**Hand-over after the customer visit: mobile machine-tending cell**

The customer is a specialist maker of machine-shop equipment, at home in sheet metal and welding, that sells through dealers. Small turning shops want one cell for several lathes. They need a hand-pushed cart with three tables and a six-axis collaborative arm. Volume is 250 a year.

**Moving and standing**
- One person rolls it between machines. The cart stays within 1.7 x 1.3 m and 250 kg.
- With empty tables and the arm drawn in, it stands safely on a 5° slope in any direction.
- Back at a machine, it returns to within 1 mm, so that taught points still hold. Floors are up to 5 mm uneven.

**Work**
- The arm carries 12.5 kg at a tool flange to ISO 9409-1-50-4-M6.
- It reaches at least 400 mm past the cart's edge, whichever side faces the machine.
- It swaps a finished part for a blank in one visit to the chuck. Parts are round, 12 to 35 mm in diameter and up to 3 kg each.
- Each table carries 110 kg at the machine, at a height of 900 to 1,100 mm.

**Surroundings**
- People work beside it without a fence. A power cut must not drop the arm or a part.
- There is cutting oil and coolant splash: IP54 for the arm.
- Supply is a 230 V single-phase socket, 10 A; the cell draws up to 600 W.

**Dealers**
- They also fit other makers' arms on the cart. These have four bolts on circles of 108 (M5), 110 and 172 (M6), 150 and 178 (M8) or 244 mm (M10).
- A dealer's fitter must be able to change a joint or a gripper on site with hand tools.

**The shop's limit:** no welded frame fits on their mill.

---

## What the brief asks of the structure

Three load cases size the cell:

- 12.5 kg at full stretch;
- the base joint starting or stopping at its peak torque, which tries to turn the whole cart;
- 110 kg on one table, possibly all at a corner.

The free cart is a fourth case: narrow, with a heavy arm on top.

## Layout: everything hangs on one column

| Choice | Taken | Alternative | Why it loses |
|---|---|---|---|
| Holding the cart | Two shafts screwed into floor plates | Castor brakes | They don't find the spot to 1 mm; and without outriggers about 1,960 N x 0.13 m = 255 N m rights the cart, while the shoulder peaks at 378 |
| Column | Square tube, 158.75 x 6.35 | 100 x 4 tube | Under 256 N m it tilts the arm's tip by 0.6 mm, against 0.1 |
| Tables | Brackets bolted to the column | On the cabinet | Its walls are 1.9 mm sheet |
| Swapping parts | Two grippers at 90° | One gripper | Needs two visits to the chuck |
| Reducers | Strain wave | Planetary, 5' of play | 1.9 mm at 1.3 m |

The tables stand at 998 mm and reach 761 mm from the column's axis. The control box lies low in the cabinet, under a removable lid.

## Returning to the same spot

Each 15.875 mm shaft has a cone tip of 6.5 mm. The floor plate's countersink is 17 mm wide, so the thread is found from 5 mm aside. The shaft is screwed home, and two lever clamps then grip it at whatever height the floor gives.

The base joint's peak puts 378 / 0.588 = 643 N on each shaft. Over the 157 mm between plate and clamp, held at both ends, that is 50 N m, or about 180 MPa at the thread's core. Tempered 420 stainless, with a yield of 500 MPa or more, bears it once; but starts and stops reverse it at the thread's notch, so the fatigue life has to be worked out.

The shafts also flex by about 0.3 mm, or 1.5 mm at the arm's tip. This springs back, but the arm must settle before it places a part.

## Keeping the free cart upright

The castors' swivel axes stand at ±215 mm across. Turned inward, the wheels still stand at ±185, and the rear pair right beside the column's axis. The short 30 mm trail helps here, but makes a standing castor harder to swing round.

With the centre of gravity estimated at 729 mm high and 129 mm inside the rear line, the cart stands atan(129/729) = 10°.

A full side table leaves almost no margin on a free cart. With all of it on the outer edge, 1,080 N x 0.576 m = 622 N m against 1,960 N x 0.185 m = 363 at best tips the cart sideways; at the rear corner, 1,080 N x 0.33 m = 356 N m against 255 tips it backwards, even with both shafts let down as feet. Tables are therefore loaded only in the dock. As nothing keeps people from loading a free cart, the rear castors must move out and back, on outriggers under the side tables; how far has to be worked out, and they cost foot room and weight. The front pair stays, as it rolls in between the floor plates.

## Tables that twist at the corner

With 1,080 N at the outer edge, the moment at the column's face is 737 N m. That is about 4.2 kN on each upper M10 bolt. A corner load also twists the bracket, so a belly plate closes it to a box, and a 550 mm cross tube carries the corners.

## Six joints in three sizes

| N m | J1, J2 | J3 | J4 to J6 |
|---|---|---|---|
| 12.5 kg at 1,330, 720 and 148 mm | 163 | 88 | 18 |
| With the arm's weight (estimate) | 256 | 125 | 24 |
| Motor x ratio x 0.7 | 2.6 x 160: 291 | 1.25 x 160: 140 | 0.42 x 100: 29 |
| Joint rating, lasting / peak | 281 / 378 | 140 / 200 | 29 / 54 |
| Link clamp, friction (estimate) | 590 | 290 | 113 |
| Crossed roller bearing, mm | 80 x 120 | 60 x 90 | 40 x 65 |

J1 carries no weight on a level floor; its peak is for acceleration. The roller bearing takes the tilting moment, so the gear's thin cup carries only torque.

Spring brakes hold without current: 2.5 x 160 = 400 N m at the shoulder. A thin neck in each gear housing carries strain gauges, which feel contact with a person. Soft filler leads the motor's heat into the housing without bypassing that neck mechanically.

Links meet in two-piece wedge clamps with two screws each, reached from outside under a rubber band. A flange bolted lengthwise from outside would need ears beyond the barrel.

## One foot for this arm, six for others

The console is tapped for all six circles. This arm's M8 bolts, on 170 mm at 45° to the cart, would run into those on 178, so an adapter plate goes between, on its own 132 mm circle. The slot for the second dowel is milled in the adapter, because the welded console doesn't fit the mill. Friction under its four M8 screws, at 12 kN each, holds the adapter on the console: 4 x 12 x 0.15 x 66 = 475 N m, against a peak of 378. Both faces must be masked from paint, which would creep and slacken the screws.

## Gripping oily bar

A 22 mm gear motor turns an 18-tooth pinion between two racks: 2 N m / (2 x 7.2 mm) = 139 N a finger before losses. At 110 N and a friction of 0.27, two fingers hold 59 N, twice the weight of 3 kg. Each finger moves 25 mm. Lined V-grooves keep a short bar straight, and rubber lips shut the slots. The motor's brake keeps the grip in a power cut.

A 3 kg steel bar of 35 mm is about 400 mm long. Held level by its end, it loads the 26 mm linings with 5.4 N m, against 110 N x 26 mm = 2.9. Four cross fingers, from the same blank but grooved crosswise, therefore hold long bars near the middle: 20 mm off it, 29.4 N x 20 mm = 0.6 N m, against 110 N x 15 mm = 1.7 over the lining that both fingers share. The groove's middle lies 7.5 mm below the tip, so that a 35 mm bar clears the fingers' screw heads. The set that isn't in use is screwed to the column's back, and a hex key changes it.

Two such bars are 6 kg at 262 mm from wrist 1's axis, and the grippers 2.5 kg at 212 mm: 15.4 + 5.2 = 20.6 N m, or about 27 with the arm's weight, against a lasting 29. So thin a margin needs the real weights of wrists and grippers before release.

## Materials and processes at 250 a year

| Pieces | Material | Process | What it asks of the shape |
|---|---|---|---|
| Frame, cabinet, tables | S235 | Laser, bend, weld, powder coat | Few gauges; threads masked |
| Table brackets | S355 | The same | Bend radius 7 mm |
| Joint housings (6), forearm bend | A356 | Sand casting, then milling | One core; 2 mm left on machined bores and faces |
| Arm tubes and ends | 6061-T6 | Sawn, turned, bonded, pinned | 32 mm laps |
| Output flanges, gear housings, clamp halves | 7075-T6 | Turning | Seats cut round one axis |
| Bearing plates, motor carriers, end plates | 6061-T6 | Turning | The same |
| Rotor shafts | C45 | Turned, seats ground | Shoulders for the bearings |
| Joint caps | PC-ABS | Injection moulding | A main wall of 2.2 mm, draft |
| Racks, pinions | 42CrMo4 | Milling, hobbing | Bought tempered |

The main bought parts are the gear sets, frameless motors, bearings, brakes, encoders, seals, gripper motors, castors, control box and pendant.

## Cables

Mains enters through a fused inlet in the rear wall. The arm's cable rises in the column, comes up through a table and plugs into the arm's base. Two power cores and a CAN pair run from joint to joint through the hollow shafts. They twist one turn each way at most, and a slack loop takes this up. Short outside leads serve the grippers.

## Assembly and service

1. Weld, tap and coat the frame; fit castors, rear shell and docks.
2. Fit the control box, top cover, front shell and lid, then the tables and the cross fingers.
3. Build each joint aside, from its output back.
4. Clamp the arm together from the base up, plug in the bus and close the caps.
5. Set on the grippers.

To change a joint, a fitter opens the caps, cuts the cable ties, unplugs the bus and undoes the clamps. A gripper comes off as a closed unit after its lead is unplugged and two cone screws are backed out.

## Check against the brief

| Target | Verdict |
|---|---|
| 1.7 x 1.3 m | Met: 1,522 x 1,136 mm over the handles; about 1,640 across with the arm drawn in, as a gripper overhangs the left table |
| 250 kg | Not yet shown: the budget is 200 kg, but a count by pieces gives about 227, which leaves 23 for the outriggers; weigh the first with them on |
| One person rolls it | Open: the push that starts it with its castors crosswise has to be measured at full weight |
| 5° slope | About 10° by estimate; to be tested |
| Return within 1 mm | Doubtful: the dock doesn't set the height, and 1 mm between wheels 430 mm apart is 3 mm at the arm's reach. Height stops on the floor plates, which take the cart's weight off its wheels, have to be worked out, then tested |
| Floor 5 mm uneven | Met for height: 24 mm of plain shaft above the upper clamp. A floor plate that tilts against the cart bends the shaft; to be tested |
| 12.5 kg | Not yet shown: the shoulder's 256 of 281 N m leaves under a tenth, on an estimated arm weight; weigh the arm and work it out again. The load's centre may lie no more than about 50 mm past the flange; beyond that wrist 1 is overloaded. To be tested |
| 400 mm past the edge | Met: 1,298 - 803 = 495 mm at shoulder height, 470 at table height |
| Parts of 12 to 35 mm, 3 kg | Sizes met; 3 kg held level met by estimate, with the cross fingers. Grip on oily bar to be tested |
| 110 kg a table, 900 to 1,100 mm | Height met; load to be tested in the dock; not allowed on the free cart, which it can tip: safety there is missed without the outriggers |
| No fence, power cut | Missed without the switches on shafts and clamps; sensors and brakes fitted, to be tested |
| IP54 | Missed as drawn: the arm's base is open below to the column and its 19 mm grommets. The adapter's 80 mm hole needs a sealed cover; then to be tested |
| 230 V, 600 W | Met by the control box's rating when running steadily: 600 / 230 = 2.6 A of 10. Its peak is 48 x 25 = 1,200 W; its maker must say how much of that the mains sees |
| Tool flange, other arms | Met: all patterns are there |
| Service by hand tools | Met: a spare wrist 3 is sent out with its bus jumper soldered shut |

The weakest point in use is the operator: all four levers must be tight before the arm runs. If they are loose, its peak can swing the cart round or tip it, so switches must keep the arm's power off until both shafts are screwed home and all four clamps grip; how they sense this has to be worked out.

I have yet to draw the outriggers, the switches, the height stops and the base's cover into the model that follows, and I won't release it until all are in.

design.py (build123d, millimetres) builds the pieces and their assembly, and ends with product, the parts list, where each made piece names the folder of its shop programs. Part 1 of 5:

FILE: design.py
"""Mobile machine-tending cell: a steel cart with three wing tables and a six-axis collaborative arm with twin grippers."""

import functools
import math
from collections import defaultdict
from dataclasses import dataclass

from build123d import *


# ---------------------------------------------------------------- cart sizes
SHELL_T, SHEET_T, HEAVY_T = 1.9, 3.42, 4.76  # steel gauges
CAB_W, CAB_FRONT, CAB_SEAM, CAB_REAR, CAB_R = 550, -707, -160, 85, 40
CAB_LOW, CAB_TOP, SEAM_GAP = 158, 733, 4
CAB_IN = CAB_W / 2 - SHELL_T
DECK_Z, DECK_T = 160, 7.94  # base plate
DECK_TOP = DECK_Z + DECK_T
RAIL_FRONT, RAIL_STEP, RAIL_REAR, BULKHEAD_TOP, BEAM_TOP, BEAM_REAR = -660, -79.4, 40, 400, 218, 28
RAIL_IN = CAB_IN - HEAVY_T
FRONT_SCREWS, REAR_SCREWS, SHELL_HOLE = [(-606, 206), (-187, 236), (-187, 255)], [(-140, 207), (-140, 223)], 5.5
CLEAT_W, CLEAT_FOOT, CLEAT_TOP, CLEAT_PITCH, CLEAT_SCREW_Z, CLEAT_SCREWS = 56, 28, 190, 174, 176, 30
REAR_CLEAT_PITCH = 130  # between the castors' plates
VENT_X, VENT_PITCH, VENTS = 190, 22, 10  # air inlet in the base plate
LAP_Y, LAP_HEAD_Y, LAP_HEAD_H, LAP_SCREW_Y, LAP_SCREW_Z = (-176, -140), (-226, -120), 32, (-194, -214), 636  # the strip behind each side seam
TOP_CLEAT_W, TOP_CLEAT_LEG, TOP_SCREW_IN, LID_SCREW_Y, TOP_SCREW_Y = 34, 24, 15, (-560, -210), -45
GUTTER_DEEP, GUTTER_W, GUTTER_LIP, SEAL_T, SEAL_GRIP = 16, 26, 14, 8, 1.3  # under the lid's seam, and round the column
LID_PORT, LID_PORT_D, SPARE_NUT_X, SPARE_NUT_Z = (-165, -203), 25, 200, 722
COLUMN, COLUMN_WALL, COLUMN_R, COLUMN_PORT, COLUMN_PORT_Z, OUTLET_Z = 158.75, 6.35, 16, 25, 928, 260
SPARE_TURNS, SPARE_PORT_Z, SPARE_SCREW_Z = (90, -90), 878, 859
STRIP_W, STRIP_T, STRIP_L = 25.4, 12.7, 100
CONSOLE_TOP, CONSOLE_T, CONSOLE_W, CONSOLE_FRONT, CONSOLE_REAR, CONSOLE_HOLE = 1073, 9.53, 230, -124, 192, 80
CONSOLE_LOW = CONSOLE_TOP - CONSOLE_T
CONSOLE_SLOT = (78, 25)  # for another arm's pin
GRIP_Y, GRIP_Z, GRIP_D, GRIP_L, GRIP_NECK, LUG_W, LUG_L = 160, 1048, 30, 104, 32, 19.05, 31.75
COMB_Y, COMB_LOW, COMB_H, COMB_LEAN, NOTCHES, NOTCH_PITCH = 240, 995, 96, 11, 6, 34
TABLE_TOP, TABLE_W, TABLE_OUT, TABLE_IN, TABLE_TIP, TABLE_ROOT, TABLE_GAP = 998, 665, 761, 82, 28, 73, 2
TABLE_TURNS = (0, 90, -90)
TABLE_SCREWS = [(x, -y) for y in (155, 330, 505) for x in (-40, 40)]  # small heads, so that their countersinks leave a land in the sheet
TABLE_PORT, TABLE_PORT_Y, FLANGE_HOLES, FLANGE_HOLE_Z = 44, -108, (-547, -607), 975
BRACKET_R, BRACKET_W, BRACKET_TIP, BRACKET_LOW, BRACKET_BOLT_X, BRACKET_BOLT_Z = 7, 136, -583, 871, 42, (899, 958)
BELLY, CROSS_TUBE, CROSS_WALL, CROSS_R, CROSS_L = ((-205, 911), (-520, 973)), 25.4, 1.6, 2.5, 550  # close each bracket to a torsion box, and carry the table's corners
WASHER_PLATE_W, WASHER_PLATE_L, WASHER_PLATE_T = 27, 93, 7.94
STOP_LONG, STOP_SHORT, STOP_W, STOP_HOLES, STOP_X, STOP_OUTER, STOP_INNER = 130, 55, 20, (43, 83), 298, -739, -343
HANDLE_HOLES, HANDLE_L, HANDLE_H, HANDLE_ARCH, HANDLE_W, HANDLE_X, HANDLE_Z, LID_HANDLE_Y = 117, 146, 42, 10, 24, 198, 981, -675
COVER_W, COVER_H, COVER_Y, COVER_Z, COVER_SCREWS, GLAND_Y = 60, 148, -50, (297, 615), (46, 134), 44
CLINCH_HOLE, GLAND_THREAD = 5.4, 20
HOOK_W, HOOK_OUT, HOOK_LIP, HOOK_LEG, HOOK_Z, HOOK_SCREWS = 80, 88, 45, 145, (216, 692), (25, 130)
HOLDER_SLOPE, HOLDER_L, HOLDER_LIP, HOLDER_ARMS, HOLDER_HOOKS, HOLDER_SCREW_X = 39, 330, 56, (-600, -490), (-605, -450), 290
HOLDER_T, HOLDER_R, HOLDER_ARM_W = 6.35, 9.5, 25
HOLDER_BACK, HOLDER_WING = (125, 270), -395  # the back plate down the slope, and its edge beyond the stop button
PENDANT_W, PENDANT_L, PENDANT_T, PENDANT_Y, PENDANT_LEAD = 270, 205, 36, -525, 30
CASTOR_X, CASTOR_Y, CASTOR_TRAIL = 215, (-610, 30), 30  # against tipping, the trail is short and the rear pair stands as far into the corners as its plates allow
CASTOR_HOLES, WHEEL_D, WHEEL_W = (60, 80), 125, 37
DOCK_X, DOCK_Y, DOCK_D, DOCK_TOP, DOCK_PLATE_T, FLOOR_CHAMFER, FLOOR_SET = 294, -131, 15.875, 398, 19.05, 9, -22
DOCK_PITCH, DOCK_CORE, DOCK_TAPPED, DOCK_DRILLED, DOCK_DRAIN = 1.411, 14.5, 13, 15.2, 6  # 5/8-18 UNF on the full bar, in a blind hole
DOCK_TIP, DOCK_DOG, DOCK_SINK, DOCK_RUN_OUT, DOCK_HEX, DOCK_HEX_L = 6.5, 14, 17, 3, 13, 12  # the cone finds its thread from 5 mm aside
CLAMP_Z, CLAMP_H, CLAMP_NOSE, CLAMP_Y, CLAMP_SCREW_Y, CLAMP_SLIT = (184, 347), 30, 13, (-14, 35), 25, 2
CLAMP_BOLT_Y, CLAMP_BOLT_Z, LEVER_STUD, LEVER_WASHER = 13, 8, 30, 1.6
CLAMP_BORE, CLAMP_LAND, CLAMP_RELIEF, CLAMP_WINDOW = 16, 16, 17, 0.6  # the short land lets a block lean 8 mrad on its shaft
BOX_W, BOX_L, BOX_H, BOX_Y, BOX_DOOR = 449, 460, 254, -420, (345, 420)  # control box, which lies on its back
BOX_LIFT, BOX_SCREW_Y, BOX_SCREW_Z = 70, 110, 120  # over the base plate
INLET_X, INLET_Z, INLET_CUT, INLET_DEPTH, TAG_T, WASHER_T = -170, 280, (27.5, 47.5), 24, 0.8, 0.7

# ---------------------------------------------------------------- arm sizes
POSE = (154, 25.5, 104.5, 95, 90, 0)  # J1 to J6
UPPER_ARM, FOREARM, FOREARM_SET = 610, 572, 63
UPPER_TUBE, UPPER_WALL, FORE_TUBE, FORE_WALL, BOND_LAP, BOND_PLAY = 114.3, 3.175, 82.55, 2.4, 32, 0.25
ROOT_L, COLLAR_L, BEND_L = 60, 6, 95
ADAPTER_SINK, ADAPTER_DOWELS = 0.8, 124  # of its screw heads, and the circle of its pins in the console
BASE_PIN_D, BASE_PIN_DEEP, ADAPTER_PIN_D, PIN_SLOT_PLAY = 8, 11, 6, 1  # the pins under base and adapter, and the room each way in the second one's slot
BASE_SOCKET_L, BASE_PLUG_D, BASE_PLUG_L, ARM_CABLE_D = 6, 18, 32, 7
ADAPTER_T, BASE_D, BASE_BOLTS, ADAPTER_BOLTS, BASE_FLANGE, BASE_DOWELS, BASE_PORT_Z = 12.7, 198, 170, 132, 19, 160, 10
GAP = 0.5  # each side of a joint's parting
BAND_GRIP = 0.7  # the stretched band presses on its seat
BAND_T, CAP_WALL, CAP_SEAT, LIP_T = 1.5, 2.2, 3.5, 8.5
GASKET_T, GASKET_SET, CAP_RIM = 1.5, 1, 0.9  # the cap's rim stops on the housing, with the foam squeezed by a third
STOCK, CORE_R = 2, 2.5  # left on cast bores and faces; radius of cored corners
FIT, BOND = 0.03, 0.05  # play of a pilot and of a bonded seat
VEE_ANGLE, VEE_PLAY, VEE_END, VEE_GAP, KEY_TURN, KEY_OUT = 15, 0.5, 0.2, 3.175, -30, 5  # each socket's two-piece wedge clamp, and the pin that clocks it
CORNER, LEDGE_PLAY = 1.4, 0.3  # an O-ring's corner groove, in cords; the cartridge's play in the ledge
FACE_CORD, FACE_GROOVE = 1, (1.587, 0.8)  # the O-rings on both faces of the circular spline
REBATE_H, HUB_RELIEF, RING_H, RING_GAP, RING_SCREW = 2.5, 0.2, 2.5, 0.5, (1.6, 4)  # the cartridge's pilots, the cup hub's underside and the encoder rings' hubs
CAN_WALL, CAN_LAP, CAN_SCREW, CAN_SCREW_IN, CAN_SINK = 2, 5.5, (2, 6), 2, 0.1  # the motor carrier's two rims, and the countersunk screws through them
ROTOR_SEAT, ROTOR_NEST, POST_STUD = 10, 1, 4  # the magnet ring's bonded land, how far the rear bearing lies inside the ring, and the standoffs' thread
SADDLE_GAP, HEAT_PAD_T, HEAT_PAD_SET = 2.5, 2, 1.5  # the heat's ways from motor and drive board to the housing
OUTER_NIP, INNER_NIP, SHIM_T, WINDING_GAP = 0.15, 0.04, 0.2, 1  # on the main bearing's rings, and round the end windings
RETAINER_T, RETAINER_NIP = 2.66, 0.15  # on the front rotor bearing, whose width may be 0.12 under size
BOARD_T, BRAKE_H, CUP_RING_T, TUBE_SEAL_H = 1.6, 12, 1.9, 4
LAP_PIN_D, LAP_PIN_L, LAP_PIN_TURN = 4, 8, 90  # the pins that clock each bonded lap
PIN_D, PIN_L, PIN_IN, PLATE_PIN_IN = 3, 10, 6, 4.5  # the pins that clock sockets, cartridges and grippers
PIN_PASS, SPIGOT_PLAY = 0.1, 0.05  # of the pin that passes a circular spline, and of a tool's spigot that has a pin beside it
SPRING_PINS = {3: (0.6, 0.6, 0.36), 4: (0.8, 0.75, 0.48), 5: (1, 1, 0.6)}  # ISO 8752 by diameter: wall, taper and slot as fitted
NECK_START, NECK_RAMP, GAUGE_W, GROOVE_W, GROOVE_DEEP = 2.3, 3.5, 6, 2.381, 1.1  # the torque sensor's neck and its lead's groove
SIGNAL_D, COIL_LEAD_D, GAUGE_LEAD_D, LEAD_RUN, TIE_W, TIE_T = 2, 1.5, 0.9, 8, 2.5, 1
TOOL_L, TOOL_FACE, TOOL_BOLTS, TOOL_PILOT, TOOL_PORT_Z = 34, 63, 50, 31.5, -20  # ISO 9409-1-50-4-M6
TWIN_W, TWIN_FACE, TWIN_WALL, TWIN_FOOT = 48, 47, 9, 7
TWIN_PILOT, HAND_PIN_R, HAND_LEAD_TURN = 24, 18, 15  # a gripper's spigot and pin; its lead passes beside a draw screw
DRAW_M, DRAW_L, DRAW_TIP, DRAW_Z, DRAW_SET, DRAW_SINK = 5, 12, 1.25, -4.5, 0.4, 5.4  # the cone screws that draw a gripper on its seat
HAND_D, HAND_BASE, HAND_BOLTS, HAND_T, HAND_NOSE, HAND_TOP, HAND_COVER, HAND_TIP, HAND_LEAD_X = 72, 46, 65.5, 36, 65, 122, 3.04, 162, 27
HAND_BORE, HAND_WALL, HAND_RELIEF = 59, 2, (8, 35)  # the base's wall is thinned under its ring of screws
STROKE, OPENINGS = 25, (5, 25)  # of one finger
HAND_PAYLOAD = 3  # kg: half of what two fingers of 110 N hold on oily pads
MODULE, TEETH, RACK_L, RACK_H, RACK_BACK, FINGER_SCREWS = 0.8, 18, 30, 6.7, 15, (-10.3, -4.5)
SLIDE_Y, SLIDE_T, SLIDE_PLAY, WAY_DEEP, WAY_PLAY, WAY_R = (4.5, 16), 1.21, 0.1, 8.1, 0.5, 2.5
WIPER_L, WIPER_W, WIPER_T, WIPER_PLAY, WIPER_SET, WIPER_R = 40, 6, 0.8, 0.05, 0.7, 1.7  # the lips over the fingers' slots, and their seats
PROW_H = 4.5  # of the round ends of a finger's foot, which part the lips
WIPER_ROOM, WIPER_PLATE_T, WIPER_SCREWS = 1, 1.21, 56
VEE_SLOPE, VEE_R, VEE_L, PAD_W, PAD_T = 20, 5, 27, 14, 1  # the fingers' groove for round blanks, and its lining
CROSS_IN, CROSS_Z, CROSS_PITCH = 7.5, 850, (44, 40)  # the cross fingers' groove below the tip, and their place on the column's back
MOTOR_D, MOTOR_L, MOTOR_Z, MOTOR_BOLTS, HAND_POSTS = 22, 82, 108, 17, 42
SHAFT_D, SHAFT_FLAT = 6, 2.5  # the gear motor's D shaft
HAND_PLUGS = (17, -6)  # x of the supply and motor plugs
HAND_WIRES = [(1, -4.4, "red plastic"), (1, -3.1, "black plastic"), (3, 1.3, "grey plastic")]  # diameter and y at the motor plug
PITCH_R = MODULE * TEETH / 2
RACK_Z = HAND_TOP - WAY_DEEP
FOOT_Y, FOOT_L, FOOT_H, PINION_H = (8.6, 14.6), 13.5, 11.1, 6.3
FOOT_Z = RACK_Z + RACK_H + SLIDE_T
WIPER_Z = HAND_TOP + HAND_COVER


@dataclass(frozen=True)
class Plug:
    """A right-angle power socket with its keyed plug mated. Its pins stand in the board along y, and its leads leave toward +x"""

    name: str
    poles: int
    pitch: float
    hole: float
    length: float  # from the pins to the leads
    width: float
    height: float

    ys = property(lambda s: [s.pitch * (k - (s.poles - 1) / 2) for k in range(s.poles)])


MR60, MR30 = Plug("MR60 connector", 3, 6, 2.7, 24, 19.5, 8.2), Plug("MR30 connector", 3, 3.5, 1.9, 18, 12.4, 5.3)
XT30, CONTACTS = Plug("XT30 connector", 2, 5, 1.9, 20, 10.2, 5.2), Plug("Contact pair", 2, 4.2, 1.6, 14, 8.2, 4)
PLUG_BACK = 2  # behind the pins


@dataclass(frozen=True)
class Joint:
    """One size of arm joint. Its z runs from the output's parting into the housing, its y toward the side socket. Screw sets are (count, thread, length, circle). The inside is"""

    name: str
    barrel: float
    wall: float
    side: float  # parting to the side socket's axis
    stub: float  # the side socket's diameter
    reach: float  # joint axis to the side socket's parting
    blend: float
    rim: float  # the cap's seat: its height on the axis, its slant and its opening
    slant: float
    opening: float
    cap: float
    mouth: float
    spigot: float  # over the two lips that a socket's clamp draws together
    pilot: float
    throat: float  # behind each lip
    groove: float  # its width in the socket
    collar: float  # the socket's floor
    band: float
    land: float  # under the lip seal
    seal: float
    main: tuple  # crossed roller bearing: bore, outside, width, roller circle
    spline: tuple  # strain wave set: outside, width, pitch circle, cup length, boss, boss bore
    shell: float
    cords: tuple  # O-rings: cord of the two round the main bearing, bore of the two at the circular spline
    neck_wall: float
    saddle_over: float  # the saddle's end, over the front bearing's retainer
    motor: tuple  # outside, stack, end winding, air gap circle, rotor bore
    winding: float
    front: tuple  # rotor bearings: bore, outside, width
    rear: tuple
    washer: tuple  # wave washer: bore, strip, working height, free height
    inner: tuple  # the cable tube's bearing
    bore: float
    tube: tuple  # outside, bore, outside of its lip seal
    brake: float
    rings: tuple  # encoder rings: output, rotor
    post: float
    posts: float  # their circle
    board: float
    passage: float  # the circle outside which the bus and the gauge's lead pass the board
    lead_r: float  # where the motor's leads rise under the board
    coil_turn: float  # where the brake's lead leaves it
    core: float  # diameters of the bus's power cores and of the motor's phase wires
    phase: float
    bus_plug: Plug
    motor_plug: Plug
    motor_pins: float  # y of the motor plug's pins
    cup_pins: tuple  # diameter, length, circle
    heat_block: tuple  # bar under the drive board: radial, tangential; the smallest needs none
    vee_screw: int
    spline_sink: float  # of the spline screws' heads in the bearing plate
    hub_screws: tuple
    mouth_screws: tuple
    spline_screws: tuple
    cup_screws: tuple
    wave_screws: tuple
    brake_screws: tuple

    z_band = property(lambda s: -GAP - s.band)
    z_split = property(lambda s: -GAP - s.band / 2)
    z_clamp = property(lambda s: 1 + s.mouth_screws[1])
    z_main = property(lambda s: s.z_clamp + min(s.mouth_screws[1], 4))
    z_hub = property(lambda s: s.z_main + s.main[2] - 2)
    z_ledge = property(lambda s: s.z_hub + 4)
    z_floor = property(lambda s: s.z_hub - 2 * s.cup_screws[1])
    z_cup = property(lambda s: s.z_hub + s.cup_screws[1] / 2 + 2)
    z_spline = property(lambda s: s.z_cup + s.spline[3])
    z_carrier = property(lambda s: s.z_spline + s.spline[1])
    z_front = property(lambda s: s.z_carrier + 2.5)
    z_retainer = property(lambda s: s.z_front + s.front[2])
    z_cover = property(lambda s: s.z_retainer - RETAINER_NIP)
    z_heads = property(lambda s: s.z_cover - s.spline_sink)
    z_motor = property(lambda s: s.z_heads + s.spline_screws[1] + WINDING_GAP + s.motor[2])
    z_saddle = property(lambda s: s.z_retainer + RETAINER_T + s.saddle_over)
    z_rear = property(lambda s: s.z_motor + s.motor[1] - ROTOR_NEST)
    z_plate = property(lambda s: s.z_motor + s.motor[1] + s.motor[2] + WINDING_GAP)
    z_brake = property(lambda s: s.z_plate + 4)
    z_ring = property(lambda s: s.z_brake + BRAKE_H + RING_GAP)
    z_board = property(lambda s: s.z_brake + s.post)
    z_tube = property(lambda s: s.z_ring + 2 * RING_H + RING_GAP)
    z_inner = property(lambda s: s.z_rear - 3.5 - s.inner[2])
    z_neck = property(lambda s: (s.z_ledge + NECK_START + NECK_RAMP, s.z_spline - s.web - NECK_RAMP))
    z_gauge = property(lambda s: (sum(s.z_neck) - GAUGE_W) / 2)
    seal_seat = property(lambda s: s.land + 2 * s.seal + 2)
    neck = property(lambda s: s.spline[0] + 1 + 2 * s.neck_wall)
    retainer_screws = property(lambda s: (3, 3, 8, s.front[1] + 8))
    spline_pin = property(lambda s: 4 * math.ceil((s.spline[1] + PLATE_PIN_IN + 5) / 4))
    ledge = property(lambda s: s.main[1] + 2 * LEDGE_PLAY)
    ledge_chamfer = property(lambda s: CORNER * s.cords[0] - LEDGE_PLAY)
    cup_way = property(lambda s: s.spline[2] + 1.2)
    rebate = property(lambda s: s.shell - 2 * CAN_WALL)
    can_pilot = property(lambda s: s.rebate - s.play)
    saddle = property(lambda s: s.shell + 2 * SADDLE_GAP)
    band_seat = property(lambda s: s.stub - 2 * BAND_T)
    lane = property(lambda s: max(s.core, SIGNAL_D) + 0.1)  # from core to core of the bus
    tie_r = property(lambda s: s.tube[0] / 2 + 5)
    slot = property(lambda s: 3 * (s.phase + 0.1) + SIGNAL_D + 1.5)  # for the motor's leads
    flats = property(lambda s: s.rear[0] - 2.6)  # across the flats that drive the brake disc
    web = property(lambda s: 1.5 * s.spline_screws[1] + 0.5)
    ledge_end = property(lambda s: s.z_ledge + 2.5 * s.mouth_screws[1] + 2)
    oval = property(lambda s: 1 / math.cos(math.radians(s.slant)))
    crest = property(lambda s: s.rim + s.opening / 2 * math.tan(math.radians(s.slant)))
    play = property(lambda s: round(s.barrel / 1500, 2))  # of the spigot, of the cartridge, and of the two plates in the motor carrier
    socket = property(lambda s: Pos(0, s.reach, s.side) * Rot(-90, 0, 0))
    seat = property(lambda s: Pos(0, 0, s.rim) * Rot(s.slant, 0, 0))


LARGE = Joint(
    "Large", barrel=150, wall=5, side=91, stub=147, reach=91, blend=2, rim=153, slant=15, opening=126, cap=15, mouth=142, band=13, land=90, seal=5,
    spigot=120, pilot=96, throat=112, groove=3.15, collar=7, cords=(1.5, 87), heat_block=(12.7, 19.05), vee_screw=5, spline_sink=5,
    main=(80, 120, 16, 99), spline=(110, 14, 81.3, 24, 52, 26), shell=116, neck_wall=1, saddle_over=20.5, motor=(110, 30, 6, 84, 72), winding=105,
    front=(45, 58, 7), rear=(30, 42, 7), washer=(35, 0.5, 2, 4), inner=(20, 27, 4), bore=24, tube=(20, 17.4, 28), brake=72, rings=(38, 56),
    post=22, posts=93.5, board=101, passage=103, lead_r=39.3, coil_turn=165, core=2.5, phase=2.5, bus_plug=XT30, motor_plug=MR60, motor_pins=15.5, cup_pins=(5, 20, 45),
    hub_screws=(12, 5, 16, 69), mouth_screws=(10, 5, 30, 131), spline_screws=(12, 5, 25, 100), cup_screws=(8, 8, 25, 40), wave_screws=(4, 4, 20, 37), brake_screws=(3, 3, 16, 65))
MEDIUM = Joint(
    "Medium", barrel=118, wall=4.5, side=63, stub=115, reach=85, blend=4, rim=120, slant=5, opening=98, cap=14, mouth=110, band=13, land=68, seal=5,
    spigot=91, pilot=70, throat=84, groove=3.15, collar=7, cords=(1.5, 66.5), heat_block=(9.525, 15.875), vee_screw=4, spline_sink=4,
    main=(60, 90, 13, 74), spline=(85, 10, 63.5, 22, 40, 20), shell=90, neck_wall=0.8, saddle_over=20, motor=(85, 23, 5, 65, 51), winding=80.6,
    front=(35, 44, 5), rear=(25, 37, 7), washer=(30.6, 0.4, 2, 4), inner=(15, 21, 4), bore=18, tube=(15, 13.5, 22), brake=60, rings=(30, 46),
    post=20, posts=77.5, board=85, passage=86, lead_r=32, coil_turn=165, core=2.5, phase=2.1, bus_plug=XT30, motor_plug=MR30, motor_pins=14, cup_pins=(4, 16, 34),
    hub_screws=(10, 4, 12, 50.5), mouth_screws=(8, 4, 25, 101), spline_screws=(12, 4, 20, 75), cup_screws=(8, 6, 20, 30), wave_screws=(4, 3, 16, 28.5), brake_screws=(3, 3, 16, 54))
SMALL = Joint(
    "Small", barrel=86, wall=4, side=58, stub=84, reach=58, blend=2, rim=104, slant=8, opening=71, cap=14, mouth=80, band=11, land=46, seal=4,
    spigot=64, pilot=46, throat=58, groove=2.65, collar=5, cords=(1, 46.5), heat_block=(), vee_screw=3, spline_sink=0,
    main=(40, 65, 10, 52), spline=(60, 6.5, 43.2, 21.5, 27.2, 11), shell=65, neck_wall=0.8, saddle_over=19, motor=(60, 16, 4, 45, 33), winding=56.4,
    front=(25, 32, 4), rear=(17, 26, 5), washer=(21.4, 0.3, 1.4, 3.2), inner=(10, 15, 4), bore=12, tube=(10, 8.4, 16), brake=42, rings=(22, 31),
    post=20, posts=54, board=64.5, passage=65, lead_r=22.4, coil_turn=195, core=1.8, phase=1.5, bus_plug=CONTACTS, motor_plug=MR30, motor_pins=10.5, cup_pins=(3, 12, 21.5),
    hub_screws=(8, 3, 10, 34.2), mouth_screws=(6, 3, 20, 73), spline_screws=(12, 3, 20, 54), cup_screws=(6, 5, 16, 19), wave_screws=(3, 2.5, 12, 20.5), brake_screws=(3, 2.5, 16, 37))
BASE_H = LARGE.side - ADAPTER_T
CAP_TURN, BRAKE_TURN, HEAT_TURN, GAUGE_TURN, READER_TURN, SLOT_TURN = 30, 60, 65, 225, 270, 315
POST_TURNS, CAN_TURNS = (45, 135, 255), (15, 105, 165, 285)  # uneven, so that carrier, end plate and board go on one way only

# Metric screws by thread: pitch, clearance hole, key, and the cap head's diameter.
METRIC = {1.6: (0.35, 1.8, 1.5, 3), 2: (0.4, 2.4, 1.5, 3.8), 2.5: (0.45, 2.9, 2, 4.5), 3: (0.5, 3.4, 2.5, 5.5), 4: (0.7, 4.5, 3, 7), 5: (0.8, 5.5, 4, 8.5), 6: (1, 6.6, 5, 10), 8: (1.25, 9, 6, 13), 10: (1.5, 11, 8, 16), 12: (1.75, 13.5, 10, 18)}
SUNK = 2.24  # a countersunk head, in threads

# ---------------------------------------------------------------- features
HOLE_TABLE = []  # every drilled, tapped or reamed hole, as on a drawing


def bevelled(corners):
    """An outline from (x, y) corners; a third number chamfers that corner."""
    out = []
    for before, corner, after in zip([corners[-1], *corners], corners, [*corners[1:], corners[0]]):
        here = Vector(corner[:2])
        out += [here + (Vector(other[:2]) - here).normalized() * corner[2] for other in (before, after)] if len(corner) > 2 else [here]
    return [(p.X, p.Y) for p in out]


def half_section(corners):
    with BuildSketch(Plane.XZ) as half:
        Polygon(*bevelled([(d / 2, *rest) for d, *rest in corners]), align=None)
    return half.sketch


def turned(*corners, mode=Mode.ADD):
    """Revolves a half section about z: corners are (diameter, z) or (diameter, z, chamfer)."""
    return revolve(half_section(corners), Axis.Z, mode=mode)


def sleeve(inner, outer, z0, z1, mode=Mode.ADD):
    return turned((inner, z0), (outer, z0), (outer, z1), (inner, z1), mode=mode)


def half_ring(*corners, mode=Mode.ADD):
    """Revolves a half section through the -y side only."""
    return revolve(half_section(corners), -Axis.Z, 180, mode=mode)


def cut_at(spots, *corners):
    """Takes a turned shape out at each spot."""
    cutter = turned(*corners, mode=Mode.PRIVATE)
    add([spot * cutter for spot in spots], mode=Mode.SUBTRACT)


def drill(spots, d, depth, sink=0, above=0.0, ream=False, blind=False):
    """Holes at spots whose z points out of the face; sink is a countersink's diameter, above how far the face may stand over the spot."""
    mouth = [(sink + 2 * above, above), (d, (d - sink) / 2)] if sink else [(d, above)]
    cut_at(spots, (0, above), *mouth, (d, -depth), (0, -depth - 0.3 * d * blind))
    HOLE_TABLE.extend({"spot": spot, "d": d, "depth": depth, "sink": sink, "above": above, "ream": ream, "blind": blind} for spot in spots)


def tap(spots, m, depth, through=False, above=0.0, fine=None, drilled=None, sink=0):
    """Tapped holes, of coarse pitch unless a fine one is given; they are drilled two pitches deeper, or as deep as is said."""
    pitch = fine or METRIC[m][0]
    core, floor = round(m - pitch + 0.01, 1) if m > 3 else m - pitch, drilled or depth + 2 * pitch
    mouth = [(sink, 0), (m, (m - sink) / 2)] if sink else [(m, above)]
    cut_at(spots, (0, above), *mouth, (m, -depth), *([(0, -depth)] if through else [(core, -depth), (core, -floor), (0, -floor - 0.3 * core)]))
    HOLE_TABLE.extend({"spot": spot, "d": core, "tap": m, "pitch": pitch, "depth": depth, "drilled": floor, "sink": sink, "above": above, "blind": not through} for spot in spots)


def clear(m):
    return METRIC[m][1]


def circle(count, across, z, turn=0, down=False):
    """Spots on a bolt circle, on a face that looks up or down."""
    return [Rot(0, 0, turn + 360 * k / count) * Pos(across / 2, 0, z) * Rot(180 * down, 0, 0) for k in range(count)]


def bolts(screws, z, turn=0, down=False):
    return circle(screws[0], screws[3], z, turn, down)


def between(screws, z, count=1, across=None, down=False):
    """Spots for dowel pins, halfway between two screws of a bolt circle."""
    return circle(count, across or screws[3], z, -180 / screws[0], down)


def around(count, across, z, turn=0):
    """Spots round a cylinder, looking outward."""
    return [Rot(0, 0, turn + 360 * k / count) * Pos(across / 2, 0, z) * Rot(0, 90, 0) for k in range(count)]


def facing(point, way):
    return Plane(point, z_dir=way).location


def pierce(spots, d, depth):
    """Cut or cored holes."""
    cut_at(spots, (0, 0.5), (d, 0.5), (d, -depth - 0.5), (0, -depth - 0.5))


def hexagon(across, z0, z1):
    with BuildSketch(Plane.XY.offset(z0)) as section:
        RegularPolygon(across / 2, 6, major_radius=False)
    return extrude(section.sketch, z1 - z0)


def outline(plane, corners):
    """A sketch through (x, y) corners; a third number rounds that corner."""
    with BuildSketch(plane) as shape:
        Polygon(*[c[:2] for c in corners], align=None)
        for x, y, radius in (c for c in corners if len(c) > 2):
            fillet(shape.vertices().sort_by_distance((x, y, 0))[0], radius)
    return shape.sketch


def open_slot(end, run, width):
    """A sketch of a slot along x, from the centre of its round end."""
    with BuildSketch(mode=Mode.PRIVATE) as slot, Locations((end + run / 2, 0)):
        SlotCenterToCenter(abs(run), width)
    return slot.sketch


def plate(plane, corners, thickness, mode=Mode.ADD):
    return extrude(outline(plane, corners), abs(thickness), dir=plane.z_dir * math.copysign(1, thickness), mode=mode)


def fold(plane, start, end, t, angle=90, corners=(), radius=None):
    """A bend, of radius t unless one is given, along the plane's x, from start to end, with its flange. The plane is the sheet's inner face and its y points over the edge; gives the flange's inner face."""
    edge = outline(Plane(plane.origin, x_dir=plane.x_dir, z_dir=-plane.y_dir), [(start, -t), (end, -t), (end, 0), (start, 0)])
    revolve(edge, Axis(plane.origin + plane.z_dir * (radius or t), plane.x_dir), angle)
    flange = folded(plane, radius or t, angle)
    if corners:
        plate(flange, corners, -t)
    return flange


def folded(plane, radius, angle=90):
    return Plane(plane.location * Pos(0, 0, radius) * Rot(angle, 0, 0) * Pos(0, 0, -radius))


def tab(start, end, length, radius):
    return [(start, 0), (end, 0), (end, length, radius), (start, length, radius)]


def mirrored(corners):
    """A whole outline from its +x half."""
    return [*corners, *[(-x, *rest) for x, *rest in reversed(corners)]]


# ---------------------------------------------------------------- joint pieces
def key_spot(j, down=False):
    return circle(1, (j.pilot + j.throat) / 2, j.z_split, KEY_TURN, down)


def wedge(j, d):
    """The corner at a diameter on the conical back of a spigot's lip."""
    return d, round(j.z_split + j.band / 2 - j.groove + ((j.spigot + j.throat) / 2 - d) / 2 * math.tan(math.radians(VEE_ANGLE)), 3)


def cut_socket(j, at):
    """The pilot bore, the face and the square lip that a spigot is clamped to, and the hole for its pin."""
    cut_at([at], (0, 0), (0, j.z_band), (j.pilot, j.z_band), (j.pilot, j.z_split, 0.5), (j.spigot, j.z_split), (j.spigot, j.z_band + j.groove), (j.throat, j.z_band + j.groove),
           (j.throat, j.z_band), (j.stub + 1, j.z_band), (j.stub + 1, 0))
    drill([at * spot for spot in key_spot(j)], PIN_D + FIT, KEY_OUT + 0.5, ream=True, blind=True)


def spigot_end(j, bore):
    """Pilot, face and wedge lip, up to the throat."""
    tip, pilot = j.z_band + 0.5, j.pilot - j.play
    return [(bore, tip, 1), (pilot, tip, 0.6), (pilot, j.z_split), (j.spigot, j.z_split), wedge(j, j.spigot), wedge(j, j.throat)]


def vee_spot(j, side, y, way):
    """A spot on the axis of one of a clamp's two screws."""
    return facing((side * (j.band_seat + j.spigot) / 4, y, j.z_split), (0, way, 0))


def vee_head(j):
    return vee_spot(j, 1, 1.5 * j.vee_screw, 1)


def vee_seat(j):
    """The width of the open notch for a clamp screw's head, and its depth at its inner wall."""
    width, (x, y, _) = METRIC[j.vee_screw][3] + 0.5, vee_head(j).position
    return width, math.ceil(math.sqrt((j.band_seat / 2) ** 2 - (x - width / 2) ** 2) - y)


def vee_groove(j):
    """The corners of a clamp's groove, which takes both lips."""
    bore, floor, flank = j.throat + 2 * VEE_PLAY, j.spigot + 2 * VEE_PLAY, j.z_band + j.groove
    return [wedge(j, bore), wedge(j, floor), (floor, flank), (bore, flank)]


def vee_ring(j):
    """A socket's clamp as turned."""
    bore, low, high = j.throat + 2 * VEE_PLAY, j.z_band + VEE_END, -GAP - VEE_END
    with BuildPart() as ring:
        turned((bore, low), (j.band_seat, low, 0.4), (j.band_seat, high, 0.4), (bore, high), *vee_groove(j))
    return ring.part


def make_clamp_half(j):
    """Two of them, screwed together across their gaps, wedge spigot and socket face to face, so that friction carries the torque and no screw is bent"""
    m, end, (width, deep) = j.vee_screw, VEE_GAP / 2, vee_seat(j)
    with BuildPart() as half:
        add(vee_ring(j))
        split(bisect_by=Plane.XZ.offset(-end), keep=Keep.BOTTOM)
        extrude(Plane(vee_head(j).position, x_dir=(1, 0, 0), z_dir=(0, 1, 0)) * open_slot(0, width, width), deep, mode=Mode.SUBTRACT)
        drill([vee_spot(j, 1, end, -1)], clear(m), 1.5 * m - end)
        tap([vee_spot(j, -1, end, -1)], m, round(2.5 * m - end + 1.5 * METRIC[m][0] + 0.1, 1))
    return half.part


def cap_screws(j, z=0):
    return [Pos(spot.position.X, spot.position.Y * j.oval, z) for spot in circle(3, (j.barrel + j.opening) / 2, 0, CAP_TURN)]


def housing_skin(j, more=0):
    """The T-shaped outside, with more on its three faces."""
    with BuildPart() as skin:
        with Locations(Rot(0, 0, -90)):
            add(sleeve(0, j.barrel, GAP - more, j.rim + j.barrel, mode=Mode.PRIVATE))
        with Locations(j.socket * Rot(0, 0, 90)):
            add(sleeve(0, j.stub, -j.reach, j.z_split + more, mode=Mode.PRIVATE))
        fillet(skin.edges().filter_by(GeomType.BSPLINE), j.blend)
        split(bisect_by=Plane(j.seat * Pos(0, 0, more)), keep=Keep.BOTTOM)
    return skin.part


def housing_room(j, prints=5, spare=0):
    """The cored room, which runs out past each mouth; spare is metal left in the cap's opening. Opposite the socket a saddle comes close to the motor and takes its heat."""
    inner, lip_y, side = j.barrel - 2 * j.wall, j.z_band - j.collar, j.stub / 2 - j.wall - 0.5
    mouth, ledge, ramp, under_lip = j.mouth - 2 * STOCK, j.ledge - 2 * STOCK, (j.barrel - j.saddle) / 4, Plane(j.seat * Pos(0, 0, -LIP_T))
    with BuildPart() as branch:
        add(j.socket * Rot(0, 0, 90) * revolve(outline(Plane.XZ, [(0, 2 - j.reach), (side, 2 - j.reach), (side, lip_y, CORE_R), (0, lip_y)]), Axis.Z, mode=Mode.PRIVATE))
        split(bisect_by=Plane.XY.offset(j.ledge_end + 1), keep=Keep.TOP)
        split(bisect_by=under_lip.offset(-0.5), keep=Keep.BOTTOM)
    with BuildPart() as room:
        with Locations(Rot(0, 0, 90)):
            add(turned((0, -prints), (mouth, -prints), (mouth, j.z_ledge - STOCK, 1.5), (ledge, j.z_ledge - STOCK), (ledge, j.ledge_end), (inner, j.ledge_end, 3), (inner, j.rim + j.barrel), (0, j.rim + j.barrel), mode=Mode.PRIVATE))
        split(bisect_by=under_lip, keep=Keep.BOTTOM)
        fillet(room.faces().sort_by(Axis.Z)[-1].edges(), CORE_R)
        half_ring((j.saddle, j.z_carrier), (j.barrel, j.z_carrier - ramp), (j.barrel, j.z_saddle + ramp), (j.saddle, j.z_saddle), mode=Mode.SUBTRACT)
        fillet([edge for edge in room.edges(Select.NEW) if all(math.hypot(*tuple(edge @ u)[:2]) > inner / 2 - 0.01 for u in (0, 1))], 2)
        add(branch.part)
        sleeve(0, j.opening - 2 * spare, j.side, j.crest + prints)
        with Locations(j.socket):
            add(sleeve(0, j.pilot - 2 * STOCK - 1, lip_y - 1, prints, mode=Mode.PRIVATE))
    return room.part


def make_housing(j):
    with BuildPart() as housing:
        add(housing_skin(j))
        add(housing_room(j), mode=Mode.SUBTRACT)
        turned((0, 0), (j.mouth + 2, 0), (j.mouth, GAP + 0.5), (j.mouth, j.z_ledge), (j.ledge, j.z_ledge, j.ledge_chamfer), (j.ledge, j.ledge_end + 0.5), (0, j.ledge_end + 0.5), mode=Mode.SUBTRACT)
        cut_socket(j, j.socket)
        tap(bolts(j.mouth_screws, j.z_ledge, down=True), j.mouth_screws[1], j.mouth_screws[2] - j.z_ledge + j.z_clamp + 2 * METRIC[j.mouth_screws[1]][0])
        drill(between(j.mouth_screws, j.z_ledge, down=True), PIN_D + FIT, PIN_L - PIN_IN + 1, ream=True, blind=True)
        tap([j.seat * spot for spot in cap_screws(j)], 3, 5.5)
    return housing.part


def cap_dome(j, wall=0.0):
    """The cap's outside, or with a wall its inside: oval."""
    r, edge = j.barrel / 2 - wall, j.cap - 4 - wall
    with BuildPart() as dome:
        with BuildSketch(Plane.XZ):
            with BuildLine():
                Polyline((0, j.cap - wall), (0, 0), (r, 0))
                skirt = Line((r, 0), (r - 0.09, 3))
                shoulder = JernArc(skirt @ 1, skirt % 1, edge, 85)
                Line(shoulder @ 1, (0, j.cap - wall))
            make_face()
        revolve(axis=Axis.Z)
        scale(by=(1, j.oval, 1), about=(0, 0, 0))
    return dome.part


def cap_outside(j):
    with BuildPart() as outside:
        add(cap_dome(j))
        cut_at(cap_screws(j), (0, GASKET_SET), (clear(3), GASKET_SET), (clear(3), CAP_SEAT), (6, CAP_SEAT), (6.5, j.cap + 1), (0, j.cap + 1))
    return outside.part


def cap_room(j):
    with BuildPart() as room:
        add(cap_dome(j, CAP_WALL))
        for spot in cap_screws(j):
            out = Plane(spot.position, x_dir=spot.position, z_dir=(0, 0, 1)).offset(-1)
            extrude(outline(out, [(-4.3, -4.3, 4.2), (12, -4.3), (12, 4.3), (-4.3, 4.3, 4.2)]), j.cap + 1, dir=(0, 0, 1), taper=-1.5, mode=Mode.SUBTRACT)
        with BuildSketch():
            Ellipse(j.barrel / 2 - CAP_RIM, (j.barrel / 2 - CAP_RIM) * j.oval)
        extrude(amount=GASKET_SET)
    return room.part

def make_cap(j):
    with BuildPart() as cap:
        add(cap_outside(j))
        add(cap_room(j), mode=Mode.SUBTRACT)
    return cap.part


def make_gasket(j):
    with BuildPart() as gasket:
        with BuildSketch():
            Ellipse(j.barrel / 2 - CAP_RIM - 0.2, (j.barrel / 2 - CAP_RIM - 0.2) * j.oval)
            Ellipse(j.opening / 2, j.opening / 2 * j.oval, mode=Mode.SUBTRACT)
            with Locations(*cap_screws(j)):
                Circle(clear(3) / 2, mode=Mode.SUBTRACT)
        extrude(amount=GASKET_T)
    return gasket.part


def make_band(j):
    with BuildPart() as band:
        sleeve(j.band_seat - 2 * BAND_GRIP, j.stub, j.z_band, -GAP)
    return band.part


def cup_pins(j, z):
    """Two spring pins through flexspline, hub and output flange; with the cup screws' friction they carry more than the brake can ask.
    Their slots lie along the pin circle, so that they are stiff under the torque and give where the holes' distances differ. The cup ring shuts their bores"""
    return between(j.cup_screws, z, 2, j.cup_pins[2])


def post_spots(j, z):
    return [spot for turn in POST_TURNS for spot in circle(1, j.posts, z, turn)]


def can_spots(j, across, rear):
    """The four screws through the motor carrier's rim: into the bearing plate, or at the rear into the end plate."""
    return [spot for turn in CAN_TURNS for spot in around(1, across, j.z_plate + CAN_SCREW_IN if rear else j.z_cover - CAN_SCREW_IN, turn)]


def tap_for_can(j, rear):
    m, length = CAN_SCREW
    tap(can_spots(j, j.can_pilot, rear), m, length - CAN_WALL + 1, above=0.5, drilled=length + 1)


def make_output_flange(j):
    seat, recess, way, (_, m, length, _) = j.tube[0] - 0.04, j.land - 14, math.ceil(2 * j.tube[1]) / 2, j.hub_screws
    with BuildPart() as flange:
        turned(*spigot_end(j, recess), (j.throat, -GAP, 0.3), (j.land, -GAP), (j.land, j.z_main, 0.6), (j.main[0] - 0.01, j.z_main), (j.main[0] - 0.01, j.z_hub, 0.5),
               (seat, j.z_hub, 0.4), (seat, j.z_floor + 2), (way, j.z_floor + 2), (way, j.z_floor, 0.6), (recess, j.z_floor))
        tap(bolts(j.cup_screws, j.z_hub), j.cup_screws[1], j.z_hub - j.z_floor, through=True)
        drill(cup_pins(j, j.z_hub), j.cup_pins[0], j.z_hub - j.z_floor, ream=True)
        tap(bolts(j.hub_screws, j.z_hub), m, round(length - j.z_cup - 1 + j.z_hub + 1.5 * METRIC[m][0] + 0.1, 1))
        drill(key_spot(j, down=True), PIN_D, -GAP - j.z_split, ream=True)
    return flange.part


def make_clamp_ring(j):
    seat, relief, od = j.seal_seat, j.main[3] + 4, j.mouth - j.play
    with BuildPart() as ring:
        turned((seat, GAP, 0.5), (j.spigot, GAP, 0.3), (j.spigot, j.z_clamp), (od, j.z_clamp, 0.3), (od, j.z_main, 0.4), (relief, j.z_main), (relief, j.z_main - 1), (j.land + 2, j.z_main - 1), (j.land + 2, GAP + j.seal), (seat, GAP + j.seal))
        drill(bolts(j.mouth_screws, j.z_main), clear(j.mouth_screws[1]), j.z_main - j.z_clamp)
    return ring.part


def make_cup_hub(j):
    """Its boss seats on the output flange, and its rim on the main bearing's inner ring, through a shim that is chosen to the measured ring. It is relieved between them, so that over half the force of its outer screws clamps that ring."""
    face, top, boss, m = j.z_hub + 2 + SHIM_T - INNER_NIP, j.z_cup + 1, j.spline[4] + FIT, j.hub_screws[1]
    with BuildPart() as hub:
        turned((j.spline[5], j.z_hub), (boss, j.z_hub), (boss, j.z_hub + HUB_RELIEF), (j.main[0] - FIT, j.z_hub + HUB_RELIEF, 0.4), (j.main[0] - FIT, face), (j.land, face),
               (j.land, top, 0.3), (boss, top, 0.3), (boss, j.z_cup), (j.spline[5], j.z_cup))
        drill(bolts(j.cup_screws, j.z_cup), clear(j.cup_screws[1]), j.z_cup - j.z_hub)
        drill(cup_pins(j, j.z_cup), j.cup_pins[0] + FIT, j.z_cup - j.z_hub, ream=True)
        drill(bolts(j.hub_screws, top), clear(m), top - j.z_hub, sink=SUNK * m + 0.1)
    return hub.part


def make_cup_ring(j):
    """Keeps the screw heads off the flexspline's diaphragm."""
    with BuildPart() as ring:
        sleeve(j.spline[5], j.spline[4], 0, CUP_RING_T)
        drill(bolts(j.cup_screws, CUP_RING_T), clear(j.cup_screws[1]), CUP_RING_T)
    return ring.part


def cut_lead_groove(j, z0, z1):
    """Sinks the torque gauge's lead under the cartridge's outside."""
    with Locations(Rot(0, 0, GAUGE_TURN) * Pos(j.shell / 2 - GROOVE_DEEP, 0, z0)):
        Box(2 * GROOVE_DEEP, GROOVE_W, z1 - z0, align=(Align.MIN, Align.CENTER, Align.MIN), mode=Mode.SUBTRACT)


def face_groove(j, z, way):
    """The groove for an O-ring on the circular spline, inside the screws: inner and outer diameter, from and to."""
    middle, (width, deep) = j.cords[1] + FACE_CORD, FACE_GROOVE
    return middle - width, middle + width, z, z + way * deep


def make_gear_housing(j):
    """Holds the main bearing and the circular spline; the thin neck between them is the torque sensor's spring. An O-ring lies in the chamfer of its mouth, and another round its collar."""
    od, inner, lip, face, (low, high) = j.mouth - j.play, j.spline[0] + 1, j.z_spline + REBATE_H, j.z_main + OUTER_NIP, j.z_neck
    neck = [(j.main[1], j.z_ledge), (j.main[1], low - NECK_RAMP), (j.neck, low), (j.neck, high), (j.shell, high + NECK_RAMP)]
    with BuildPart() as housing:
        turned((j.main[1], face, CORNER * j.cords[0] - OUTER_NIP), (od, face, 0.3), (od, j.z_ledge, 0.8), *neck, (j.shell, lip, 0.3), (j.spline[0], lip, 0.4), (j.spline[0], j.z_spline),
               (j.cup_way, j.z_spline), (j.cup_way, j.z_spline - j.web), (inner, j.z_spline - j.web), (inner, j.z_ledge - 2), (j.main[1], j.z_ledge - 2))
        sleeve(*face_groove(j, j.z_spline, -1), mode=Mode.SUBTRACT)
        cut_lead_groove(j, high, lip)
        drill(bolts(j.mouth_screws, face, down=True), clear(j.mouth_screws[1]), j.z_ledge - face)
        drill(between(j.mouth_screws, j.z_ledge), PIN_D, PIN_IN + 0.5, ream=True, blind=True)
        tap(bolts(j.spline_screws, j.z_spline), j.spline_screws[1], j.web, through=True)
        drill(between(j.spline_screws, j.z_spline), PIN_D, j.web, ream=True)
    return housing.part


def make_bearing_plate(j):
    """Carries the rotor's front bearing. It goes on when the two splines are in mesh, with the wave generator turned into the cup, and the spline's screws are driven through it from the motor's side."""
    lip, step, seat, thick = j.z_carrier - REBATE_H, j.z_cover - CAN_LAP, j.front[1], j.z_cover - j.z_carrier
    with BuildPart() as cover:
        turned((j.spline[0], lip, 0.4), (j.shell, lip, 0.3), (j.shell, step), (j.can_pilot, step), (j.can_pilot, j.z_cover, 0.4), (seat, j.z_cover, 0.4), (seat, j.z_front),
               (seat - 2, j.z_front), (seat - 2, j.z_carrier + 1), (j.cup_way, j.z_carrier + 1), (j.cup_way, j.z_carrier), (j.spline[0], j.z_carrier))
        sleeve(*face_groove(j, j.z_carrier, 1), mode=Mode.SUBTRACT)
        pierce(circle(1, j.shell - 2 * GROOVE_DEEP + GROOVE_W, step, GAUGE_TURN), GROOVE_W, step - lip)  # for the torque gauge's lead
        if j.spline_sink:  # DIN 974 counterbores, under the end winding
            drill(bolts(j.spline_screws, j.z_cover), 2 * j.spline_screws[1], j.spline_sink)
        drill(bolts(j.spline_screws, j.z_heads), clear(j.spline_screws[1]), thick - j.spline_sink)
        drill(between(j.spline_screws, j.z_carrier, down=True), PIN_D + FIT, thick, ream=True)
        tap(bolts(j.retainer_screws, j.z_cover), j.retainer_screws[1], thick - 1, through=True)
        tap_for_can(j, rear=False)
    return cover.part


def make_motor_carrier(j):
    """The stator's can, as wide as the housing's ledge lets it be. The stator goes in from the foot, against a shoulder; one rim stands on the bearing plate, and the other holds the end plate."""
    foot, end, seated, stator, room, m = j.z_cover - CAN_LAP, j.z_plate + CAN_LAP, j.z_motor + j.motor[1], j.motor[0] + BOND, j.winding + 2 * WINDING_GAP, CAN_SCREW[0]
    with BuildPart() as carrier:
        turned((j.rebate, foot, 0.4), (j.shell, foot), (j.shell, end, 0.3), (j.rebate, end, 0.4), (j.rebate, j.z_plate), (room, j.z_plate), (room, seated), (stator, seated), (stator, j.z_cover + 2), (j.rebate, j.z_cover + 1))
        for rear in (False, True):
            drill(can_spots(j, j.shell, rear), clear(m), CAN_WALL + 0.1, sink=SUNK * m + 2 * CAN_SINK, above=0.5)
        cut_lead_groove(j, foot, end)
    return carrier.part


def make_bearing_retainer(j):
    """Clamps the front bearing's outer ring on its shoulder, so that this bearing takes the wave generator's thrust both ways."""
    with BuildPart() as retainer:
        sleeve(j.front[1] - 2.5, j.retainer_screws[3] + 8, 0, RETAINER_T)
        drill(bolts(j.retainer_screws, RETAINER_T), clear(j.retainer_screws[1]), RETAINER_T, sink=SUNK * j.retainer_screws[1] + 0.1)
    return retainer.part


def rotor_seats(j):
    """The ground bearing seats, k5: diameter, from and to."""
    return [(j.front[0] + 0.01, j.z_carrier, j.z_retainer), (j.rear[0] + 0.01, j.z_rear, j.z_rear + j.rear[2] + 0.5)]


def rotor_blank(j, more=0.0):
    """The shaft as turned, with more on its bearing seats. Its bore takes the cable tube's lip seal and ball bearing from the gear's end."""
    (front, _, shoulder), (rear, _, past) = [(d + more, z0, z1) for d, z0, z1 in rotor_seats(j)]
    magnets, collar, end, over, seat = j.motor[4] - BOND, j.motor[4] + 2, j.z_ring + RING_H, shoulder + RETAINER_T + 0.5, j.inner[1] - 0.01
    bore = [(j.bore, end, 0.3), (j.bore, j.z_inner + j.inner[2]), (seat, j.z_inner + j.inner[2]), (seat, j.z_inner), (j.inner[1] + 0.3, j.z_inner - 0.5),
            (j.inner[1] + 0.3, j.z_carrier + TUBE_SEAL_H), (j.tube[2], j.z_carrier + TUBE_SEAL_H), (j.tube[2], j.z_carrier, 0.3)]
    with BuildPart() as blank:
        turned((front, j.z_carrier, 0.4 + more / 2), (front, shoulder), (j.front[0] + 2, shoulder), (j.front[0] + 2, over), (collar, over),
               (collar, j.z_motor), (magnets, j.z_motor), (magnets, j.z_motor + ROTOR_SEAT, 0.4), (j.front[0], j.z_motor + ROTOR_SEAT), (j.front[0], j.z_rear - 1.5, 0.4),
               (j.rear[0] + 2.5, j.z_rear - 1.5), (j.rear[0] + 2.5, j.z_rear), (rear, j.z_rear), (rear, past, 0.2 + more / 2),
               (j.rear[0] - 1 - BOND, past), (j.rear[0] - 1 - BOND, j.z_ring), (j.rear[0] - 2 - FIT, j.z_ring), (j.rear[0] - 2 - FIT, end, 0.3), *bore)
    return blank.part


def make_rotor_shaft(j):
    with BuildPart() as shaft:
        add(rotor_blank(j))
        with Locations((0, 0, j.z_brake)), GridLocations(0, j.flats - BOND + 4, 1, 2):
            Box(j.rear[0], 4, j.post, align=(Align.CENTER, Align.CENTER, Align.MIN), mode=Mode.SUBTRACT)
        tap(bolts(j.wave_screws, j.z_carrier, down=True), j.wave_screws[1], j.wave_screws[2] - j.spline[1] + 1.2)
    return shaft.part


def heat_place(j):
    """The foot of the block that leads the drive board's heat into the end plate."""
    return Rot(0, 0, HEAT_TURN) * Pos((j.brake + j.heat_block[0]) / 2 + 1, 0, j.z_brake)


def heat_screws(j, z=0):
    return [Pos(0, side * j.heat_block[1] / 4, z) * Rot(180, 0, 0) for side in (1, -1)]


def make_heat_block(j):
    with BuildPart() as block:
        Box(*j.heat_block, j.post - HEAT_PAD_SET, align=(Align.CENTER, Align.CENTER, Align.MIN))
        tap(heat_screws(j), 3, 7)
    return block.part


def make_end_plate(j):
    """The rear bearing floats in it on a wave washer. The motor's leads, with their plugs on, are laid into its open slot."""
    od, hub, bore, floor = j.can_pilot, j.rear[1] + 5, math.floor(j.washer[0]), j.z_rear + j.rear[2] + j.washer[2]
    with BuildPart() as end:
        turned((j.rear[1], j.z_rear, 0.4), (hub, j.z_rear, 0.3), (hub, j.z_plate), (od, j.z_plate, 0.3), (od, j.z_brake, 0.3), (bore, j.z_brake), (bore, floor), (j.rear[1], floor))
        extrude(Rot(0, 0, SLOT_TURN) * Pos(0, 0, j.z_plate) * open_slot(j.lead_r, od / 2, j.slot), j.z_brake - j.z_plate, mode=Mode.SUBTRACT)
        tap(post_spots(j, j.z_brake), 3, 4, through=True)
        tap_for_can(j, rear=True)
        if j.heat_block:
            drill([heat_place(j) * spot for spot in heat_screws(j, -4)], clear(3), 4, sink=SUNK * 3 + 0.1)
        tap(bolts(j.brake_screws, j.z_brake, BRAKE_TURN), j.brake_screws[1], 4, through=True)
    return end.part


def make_cable_tube(j):
    """Ground to g6: pressed into the output flange, it slides through its lip seal and its bearing."""
    with BuildPart() as tube:
        turned((j.tube[1], j.z_floor + 2), (j.tube[0] - 0.01, j.z_floor + 2), (j.tube[0] - 0.01, j.z_tube, 0.4), (j.tube[1], j.z_tube))
    return tube.part


def board_way(j):
    """The drive board's centre hole, and the width and start of the notch through which the side socket's plugs and cores pass."""
    return j.tube[0] + 2, j.bus_plug.width + 12, j.passage / 2 - 3.5


def bend_r(d):
    return 3 * d + 0.2


def rise_y(j):
    """Where the bus's cores rise to the drive board."""
    return j.passage / 2 + j.lane / 2 + 0.3


def side_tie_y(j):
    """Where the bus's cores are tied down before they bend toward the side socket."""
    return rise_y(j) - bend_r(max(j.core, SIGNAL_D)) - 2.3


def power_plugs(j):
    """The drive board's power connectors and their places: the bus's two on top, facing the cable tube and the notch, and the motor's underneath."""
    top, bus, motor = Pos(0, 0, j.z_board + BOARD_T), j.bus_plug, j.motor_plug
    return {"tube": (bus, top * Pos(-j.tie_r - 5 - bus.length, -j.lane / 2, 0)),
            "side": (bus, top * Rot(0, 0, 90) * Pos(side_tie_y(j) - TIE_W / 2 - 1 - bus.length, -j.lane / 2, 0)),
            "motor": (motor, Pos(j.rings[1] / 2 + 1.5 + motor.width / 2, j.motor_pins, j.z_board) * Rot(0, 0, -90) * Rot(180, 0, 0))}


def signal_mouth(j, end, side=1):
    """The mouth of the four-way socket beside a bus connector."""
    plug, at = power_plugs(j)[end]
    return at * Pos(plug.length - 6, side * (plug.width / 2 + 4.5), SIGNAL_D)


def sensor_leads(j):
    """Where the leads of Hall sensors, brake coil and torque gauge rise under the board, and the mouths of their sockets."""
    rises = {"Hall sensors": Rot(0, 0, SLOT_TURN) * Pos(j.lead_r, SIGNAL_D / 2 + 0.75 - j.slot / 2, 0), "brake": Rot(0, 0, j.coil_turn) * Pos(j.brake / 2 - 1.5, 0, 0),
             "torque gauge": Rot(0, 0, GAUGE_TURN) * Pos(min(j.shell / 2 - GROOVE_DEEP, j.passage / 2) + 0.55, 0, 0)}
    inward = {"Hall sensors": 0, "brake": 0, "torque gauge": 8}
    return {name: (at * Pos(0, 0, j.z_board - 1.5), at * Pos(-inward[name], -LEAD_RUN, j.z_board - 1.5) * Rot(0, 0, 90)) for name, at in rises.items()}


def cable_ties(j):
    """The two ties on a drive board, one for each leg of the bus: their places and half their inner width."""
    near, far = 1.5 * j.lane, signal_mouth(j, "side").position.X - j.lane / 2
    return {"cable tie": (Pos(-j.tie_r, 0, 0), near), "side tie": (Pos((near + far) / 2, side_tie_y(j), 0) * Rot(0, 0, 90), (near - far) / 2)}


def tie_holes(j):
    return [at * Pos(0, side * (half + TIE_T / 2), 0) for at, half in cable_ties(j).values() for side in (1, -1)]


def make_drive_board(j):
    hole, notch, start = board_way(j)
    with BuildPart() as board:
        with BuildSketch():
            Circle(j.board / 2)
            Circle(hole / 2, mode=Mode.SUBTRACT)
            with Locations((0, start + j.board / 2)):
                RectangleRounded(notch, j.board, 2, mode=Mode.SUBTRACT)
            with Locations(*post_spots(j, 0)):
                Circle(1.6, mode=Mode.SUBTRACT)
            with Locations(*tie_holes(j)):
                Circle(1.5, mode=Mode.SUBTRACT)
            for plug, at in power_plugs(j).values():
                with Locations(*[tuple((at * Pos(0, y, 0)).position)[:2] for y in plug.ys]):
                    Circle(plug.hole / 2, mode=Mode.SUBTRACT)
        extrude(amount=BOARD_T)
    return board.part


# ---------------------------------------------------------------- bought joint parts
def make_main_ring(j, outer):
    """A ring of the crossed roller bearing; the rollers are drawn as a ridge on the inner one."""
    bore, od, width, pitch = j.main
    z0, mid, z1, roller = j.z_main, j.z_main + width / 2, j.z_main + width, width / 4
    with BuildPart() as ring:
        if outer:
            turned((pitch + 0.5, z0), (od, z0, 0.5), (od, z1, 0.5), (pitch + 0.5, z1), (pitch + 0.5, mid + roller - 0.2), (pitch + 2 * roller + 0.1, mid), (pitch + 0.5, mid - roller + 0.2))
        else:
            turned((bore, z0, 0.6), (pitch - 0.5, z0), (pitch - 0.5, mid - roller - 0.25), (pitch + 2 * roller, mid), (pitch - 0.5, mid + roller + 0.25), (pitch - 0.5, z1), (bore, z1, 0.6))
    return ring.part


def make_ball_ring(sizes, outer):
    """A ring of a sealed ball bearing; seals and balls are drawn with the outer one, the balls as a ridge in the inner one's groove."""
    bore, od, width = sizes
    race, lip, mid, ball = bore + 0.32 * (od - bore), od - 0.32 * (od - bore), width / 2, (od - bore) / 14
    with BuildPart() as ring:
        if outer:
            turned((race + 0.1, 0.3), (lip, 0.3), (lip, 0), (od, 0, 0.3), (od, width, 0.3), (lip, width), (lip, width - 0.3), (race + 0.1, width - 0.3),
                   (race + 0.1, mid + ball), (race + 0.1 - 2 * ball, mid), (race + 0.1, mid - ball))
        else:
            turned((bore, 0, 0.4), (race, 0), (race, mid - ball), (race - 2 * ball, mid), (race, mid + ball), (race, width), (bore, width, 0.4))
    return ring.part


def make_lip_seal(land, seat, width):
    """Drawn free: 0.3 over its bore, and its lip under its land. It is open toward +z."""
    od, k = seat + 0.3, (seat - land) / 12
    with BuildPart() as seal:
        turned((land + 3 * k, 0), (od, 0), (od, width, 0.3), (od - 3 * k, width), (od - 3 * k, 1.2), (land + 4 * k, 1.2), (land + 2.5 * k, width - 0.5), (land + 0.8 * k, width - 0.5), (land - 0.8 * k, width - 1.3))
    return seal.part


def make_shim_ring(j):
    with BuildPart() as shim:
        sleeve(j.main[0] + 0.1, j.land, j.z_hub + 2, j.z_hub + 2 + SHIM_T)
    return shim.part


def make_circular_spline(j):
    with BuildPart() as spline:
        turned((j.spline[2] + 0.1, j.z_spline), (j.spline[0] - 0.02, j.z_spline, 0.4), (j.spline[0] - 0.02, j.z_carrier, 0.4), (j.spline[2] + 0.1, j.z_carrier))
        pierce(bolts(j.spline_screws, j.z_carrier), clear(j.spline_screws[1]), j.spline[1])
        pierce(between(j.spline_screws, j.z_carrier), PIN_D + PIN_PASS, j.spline[1])
    return spline.part
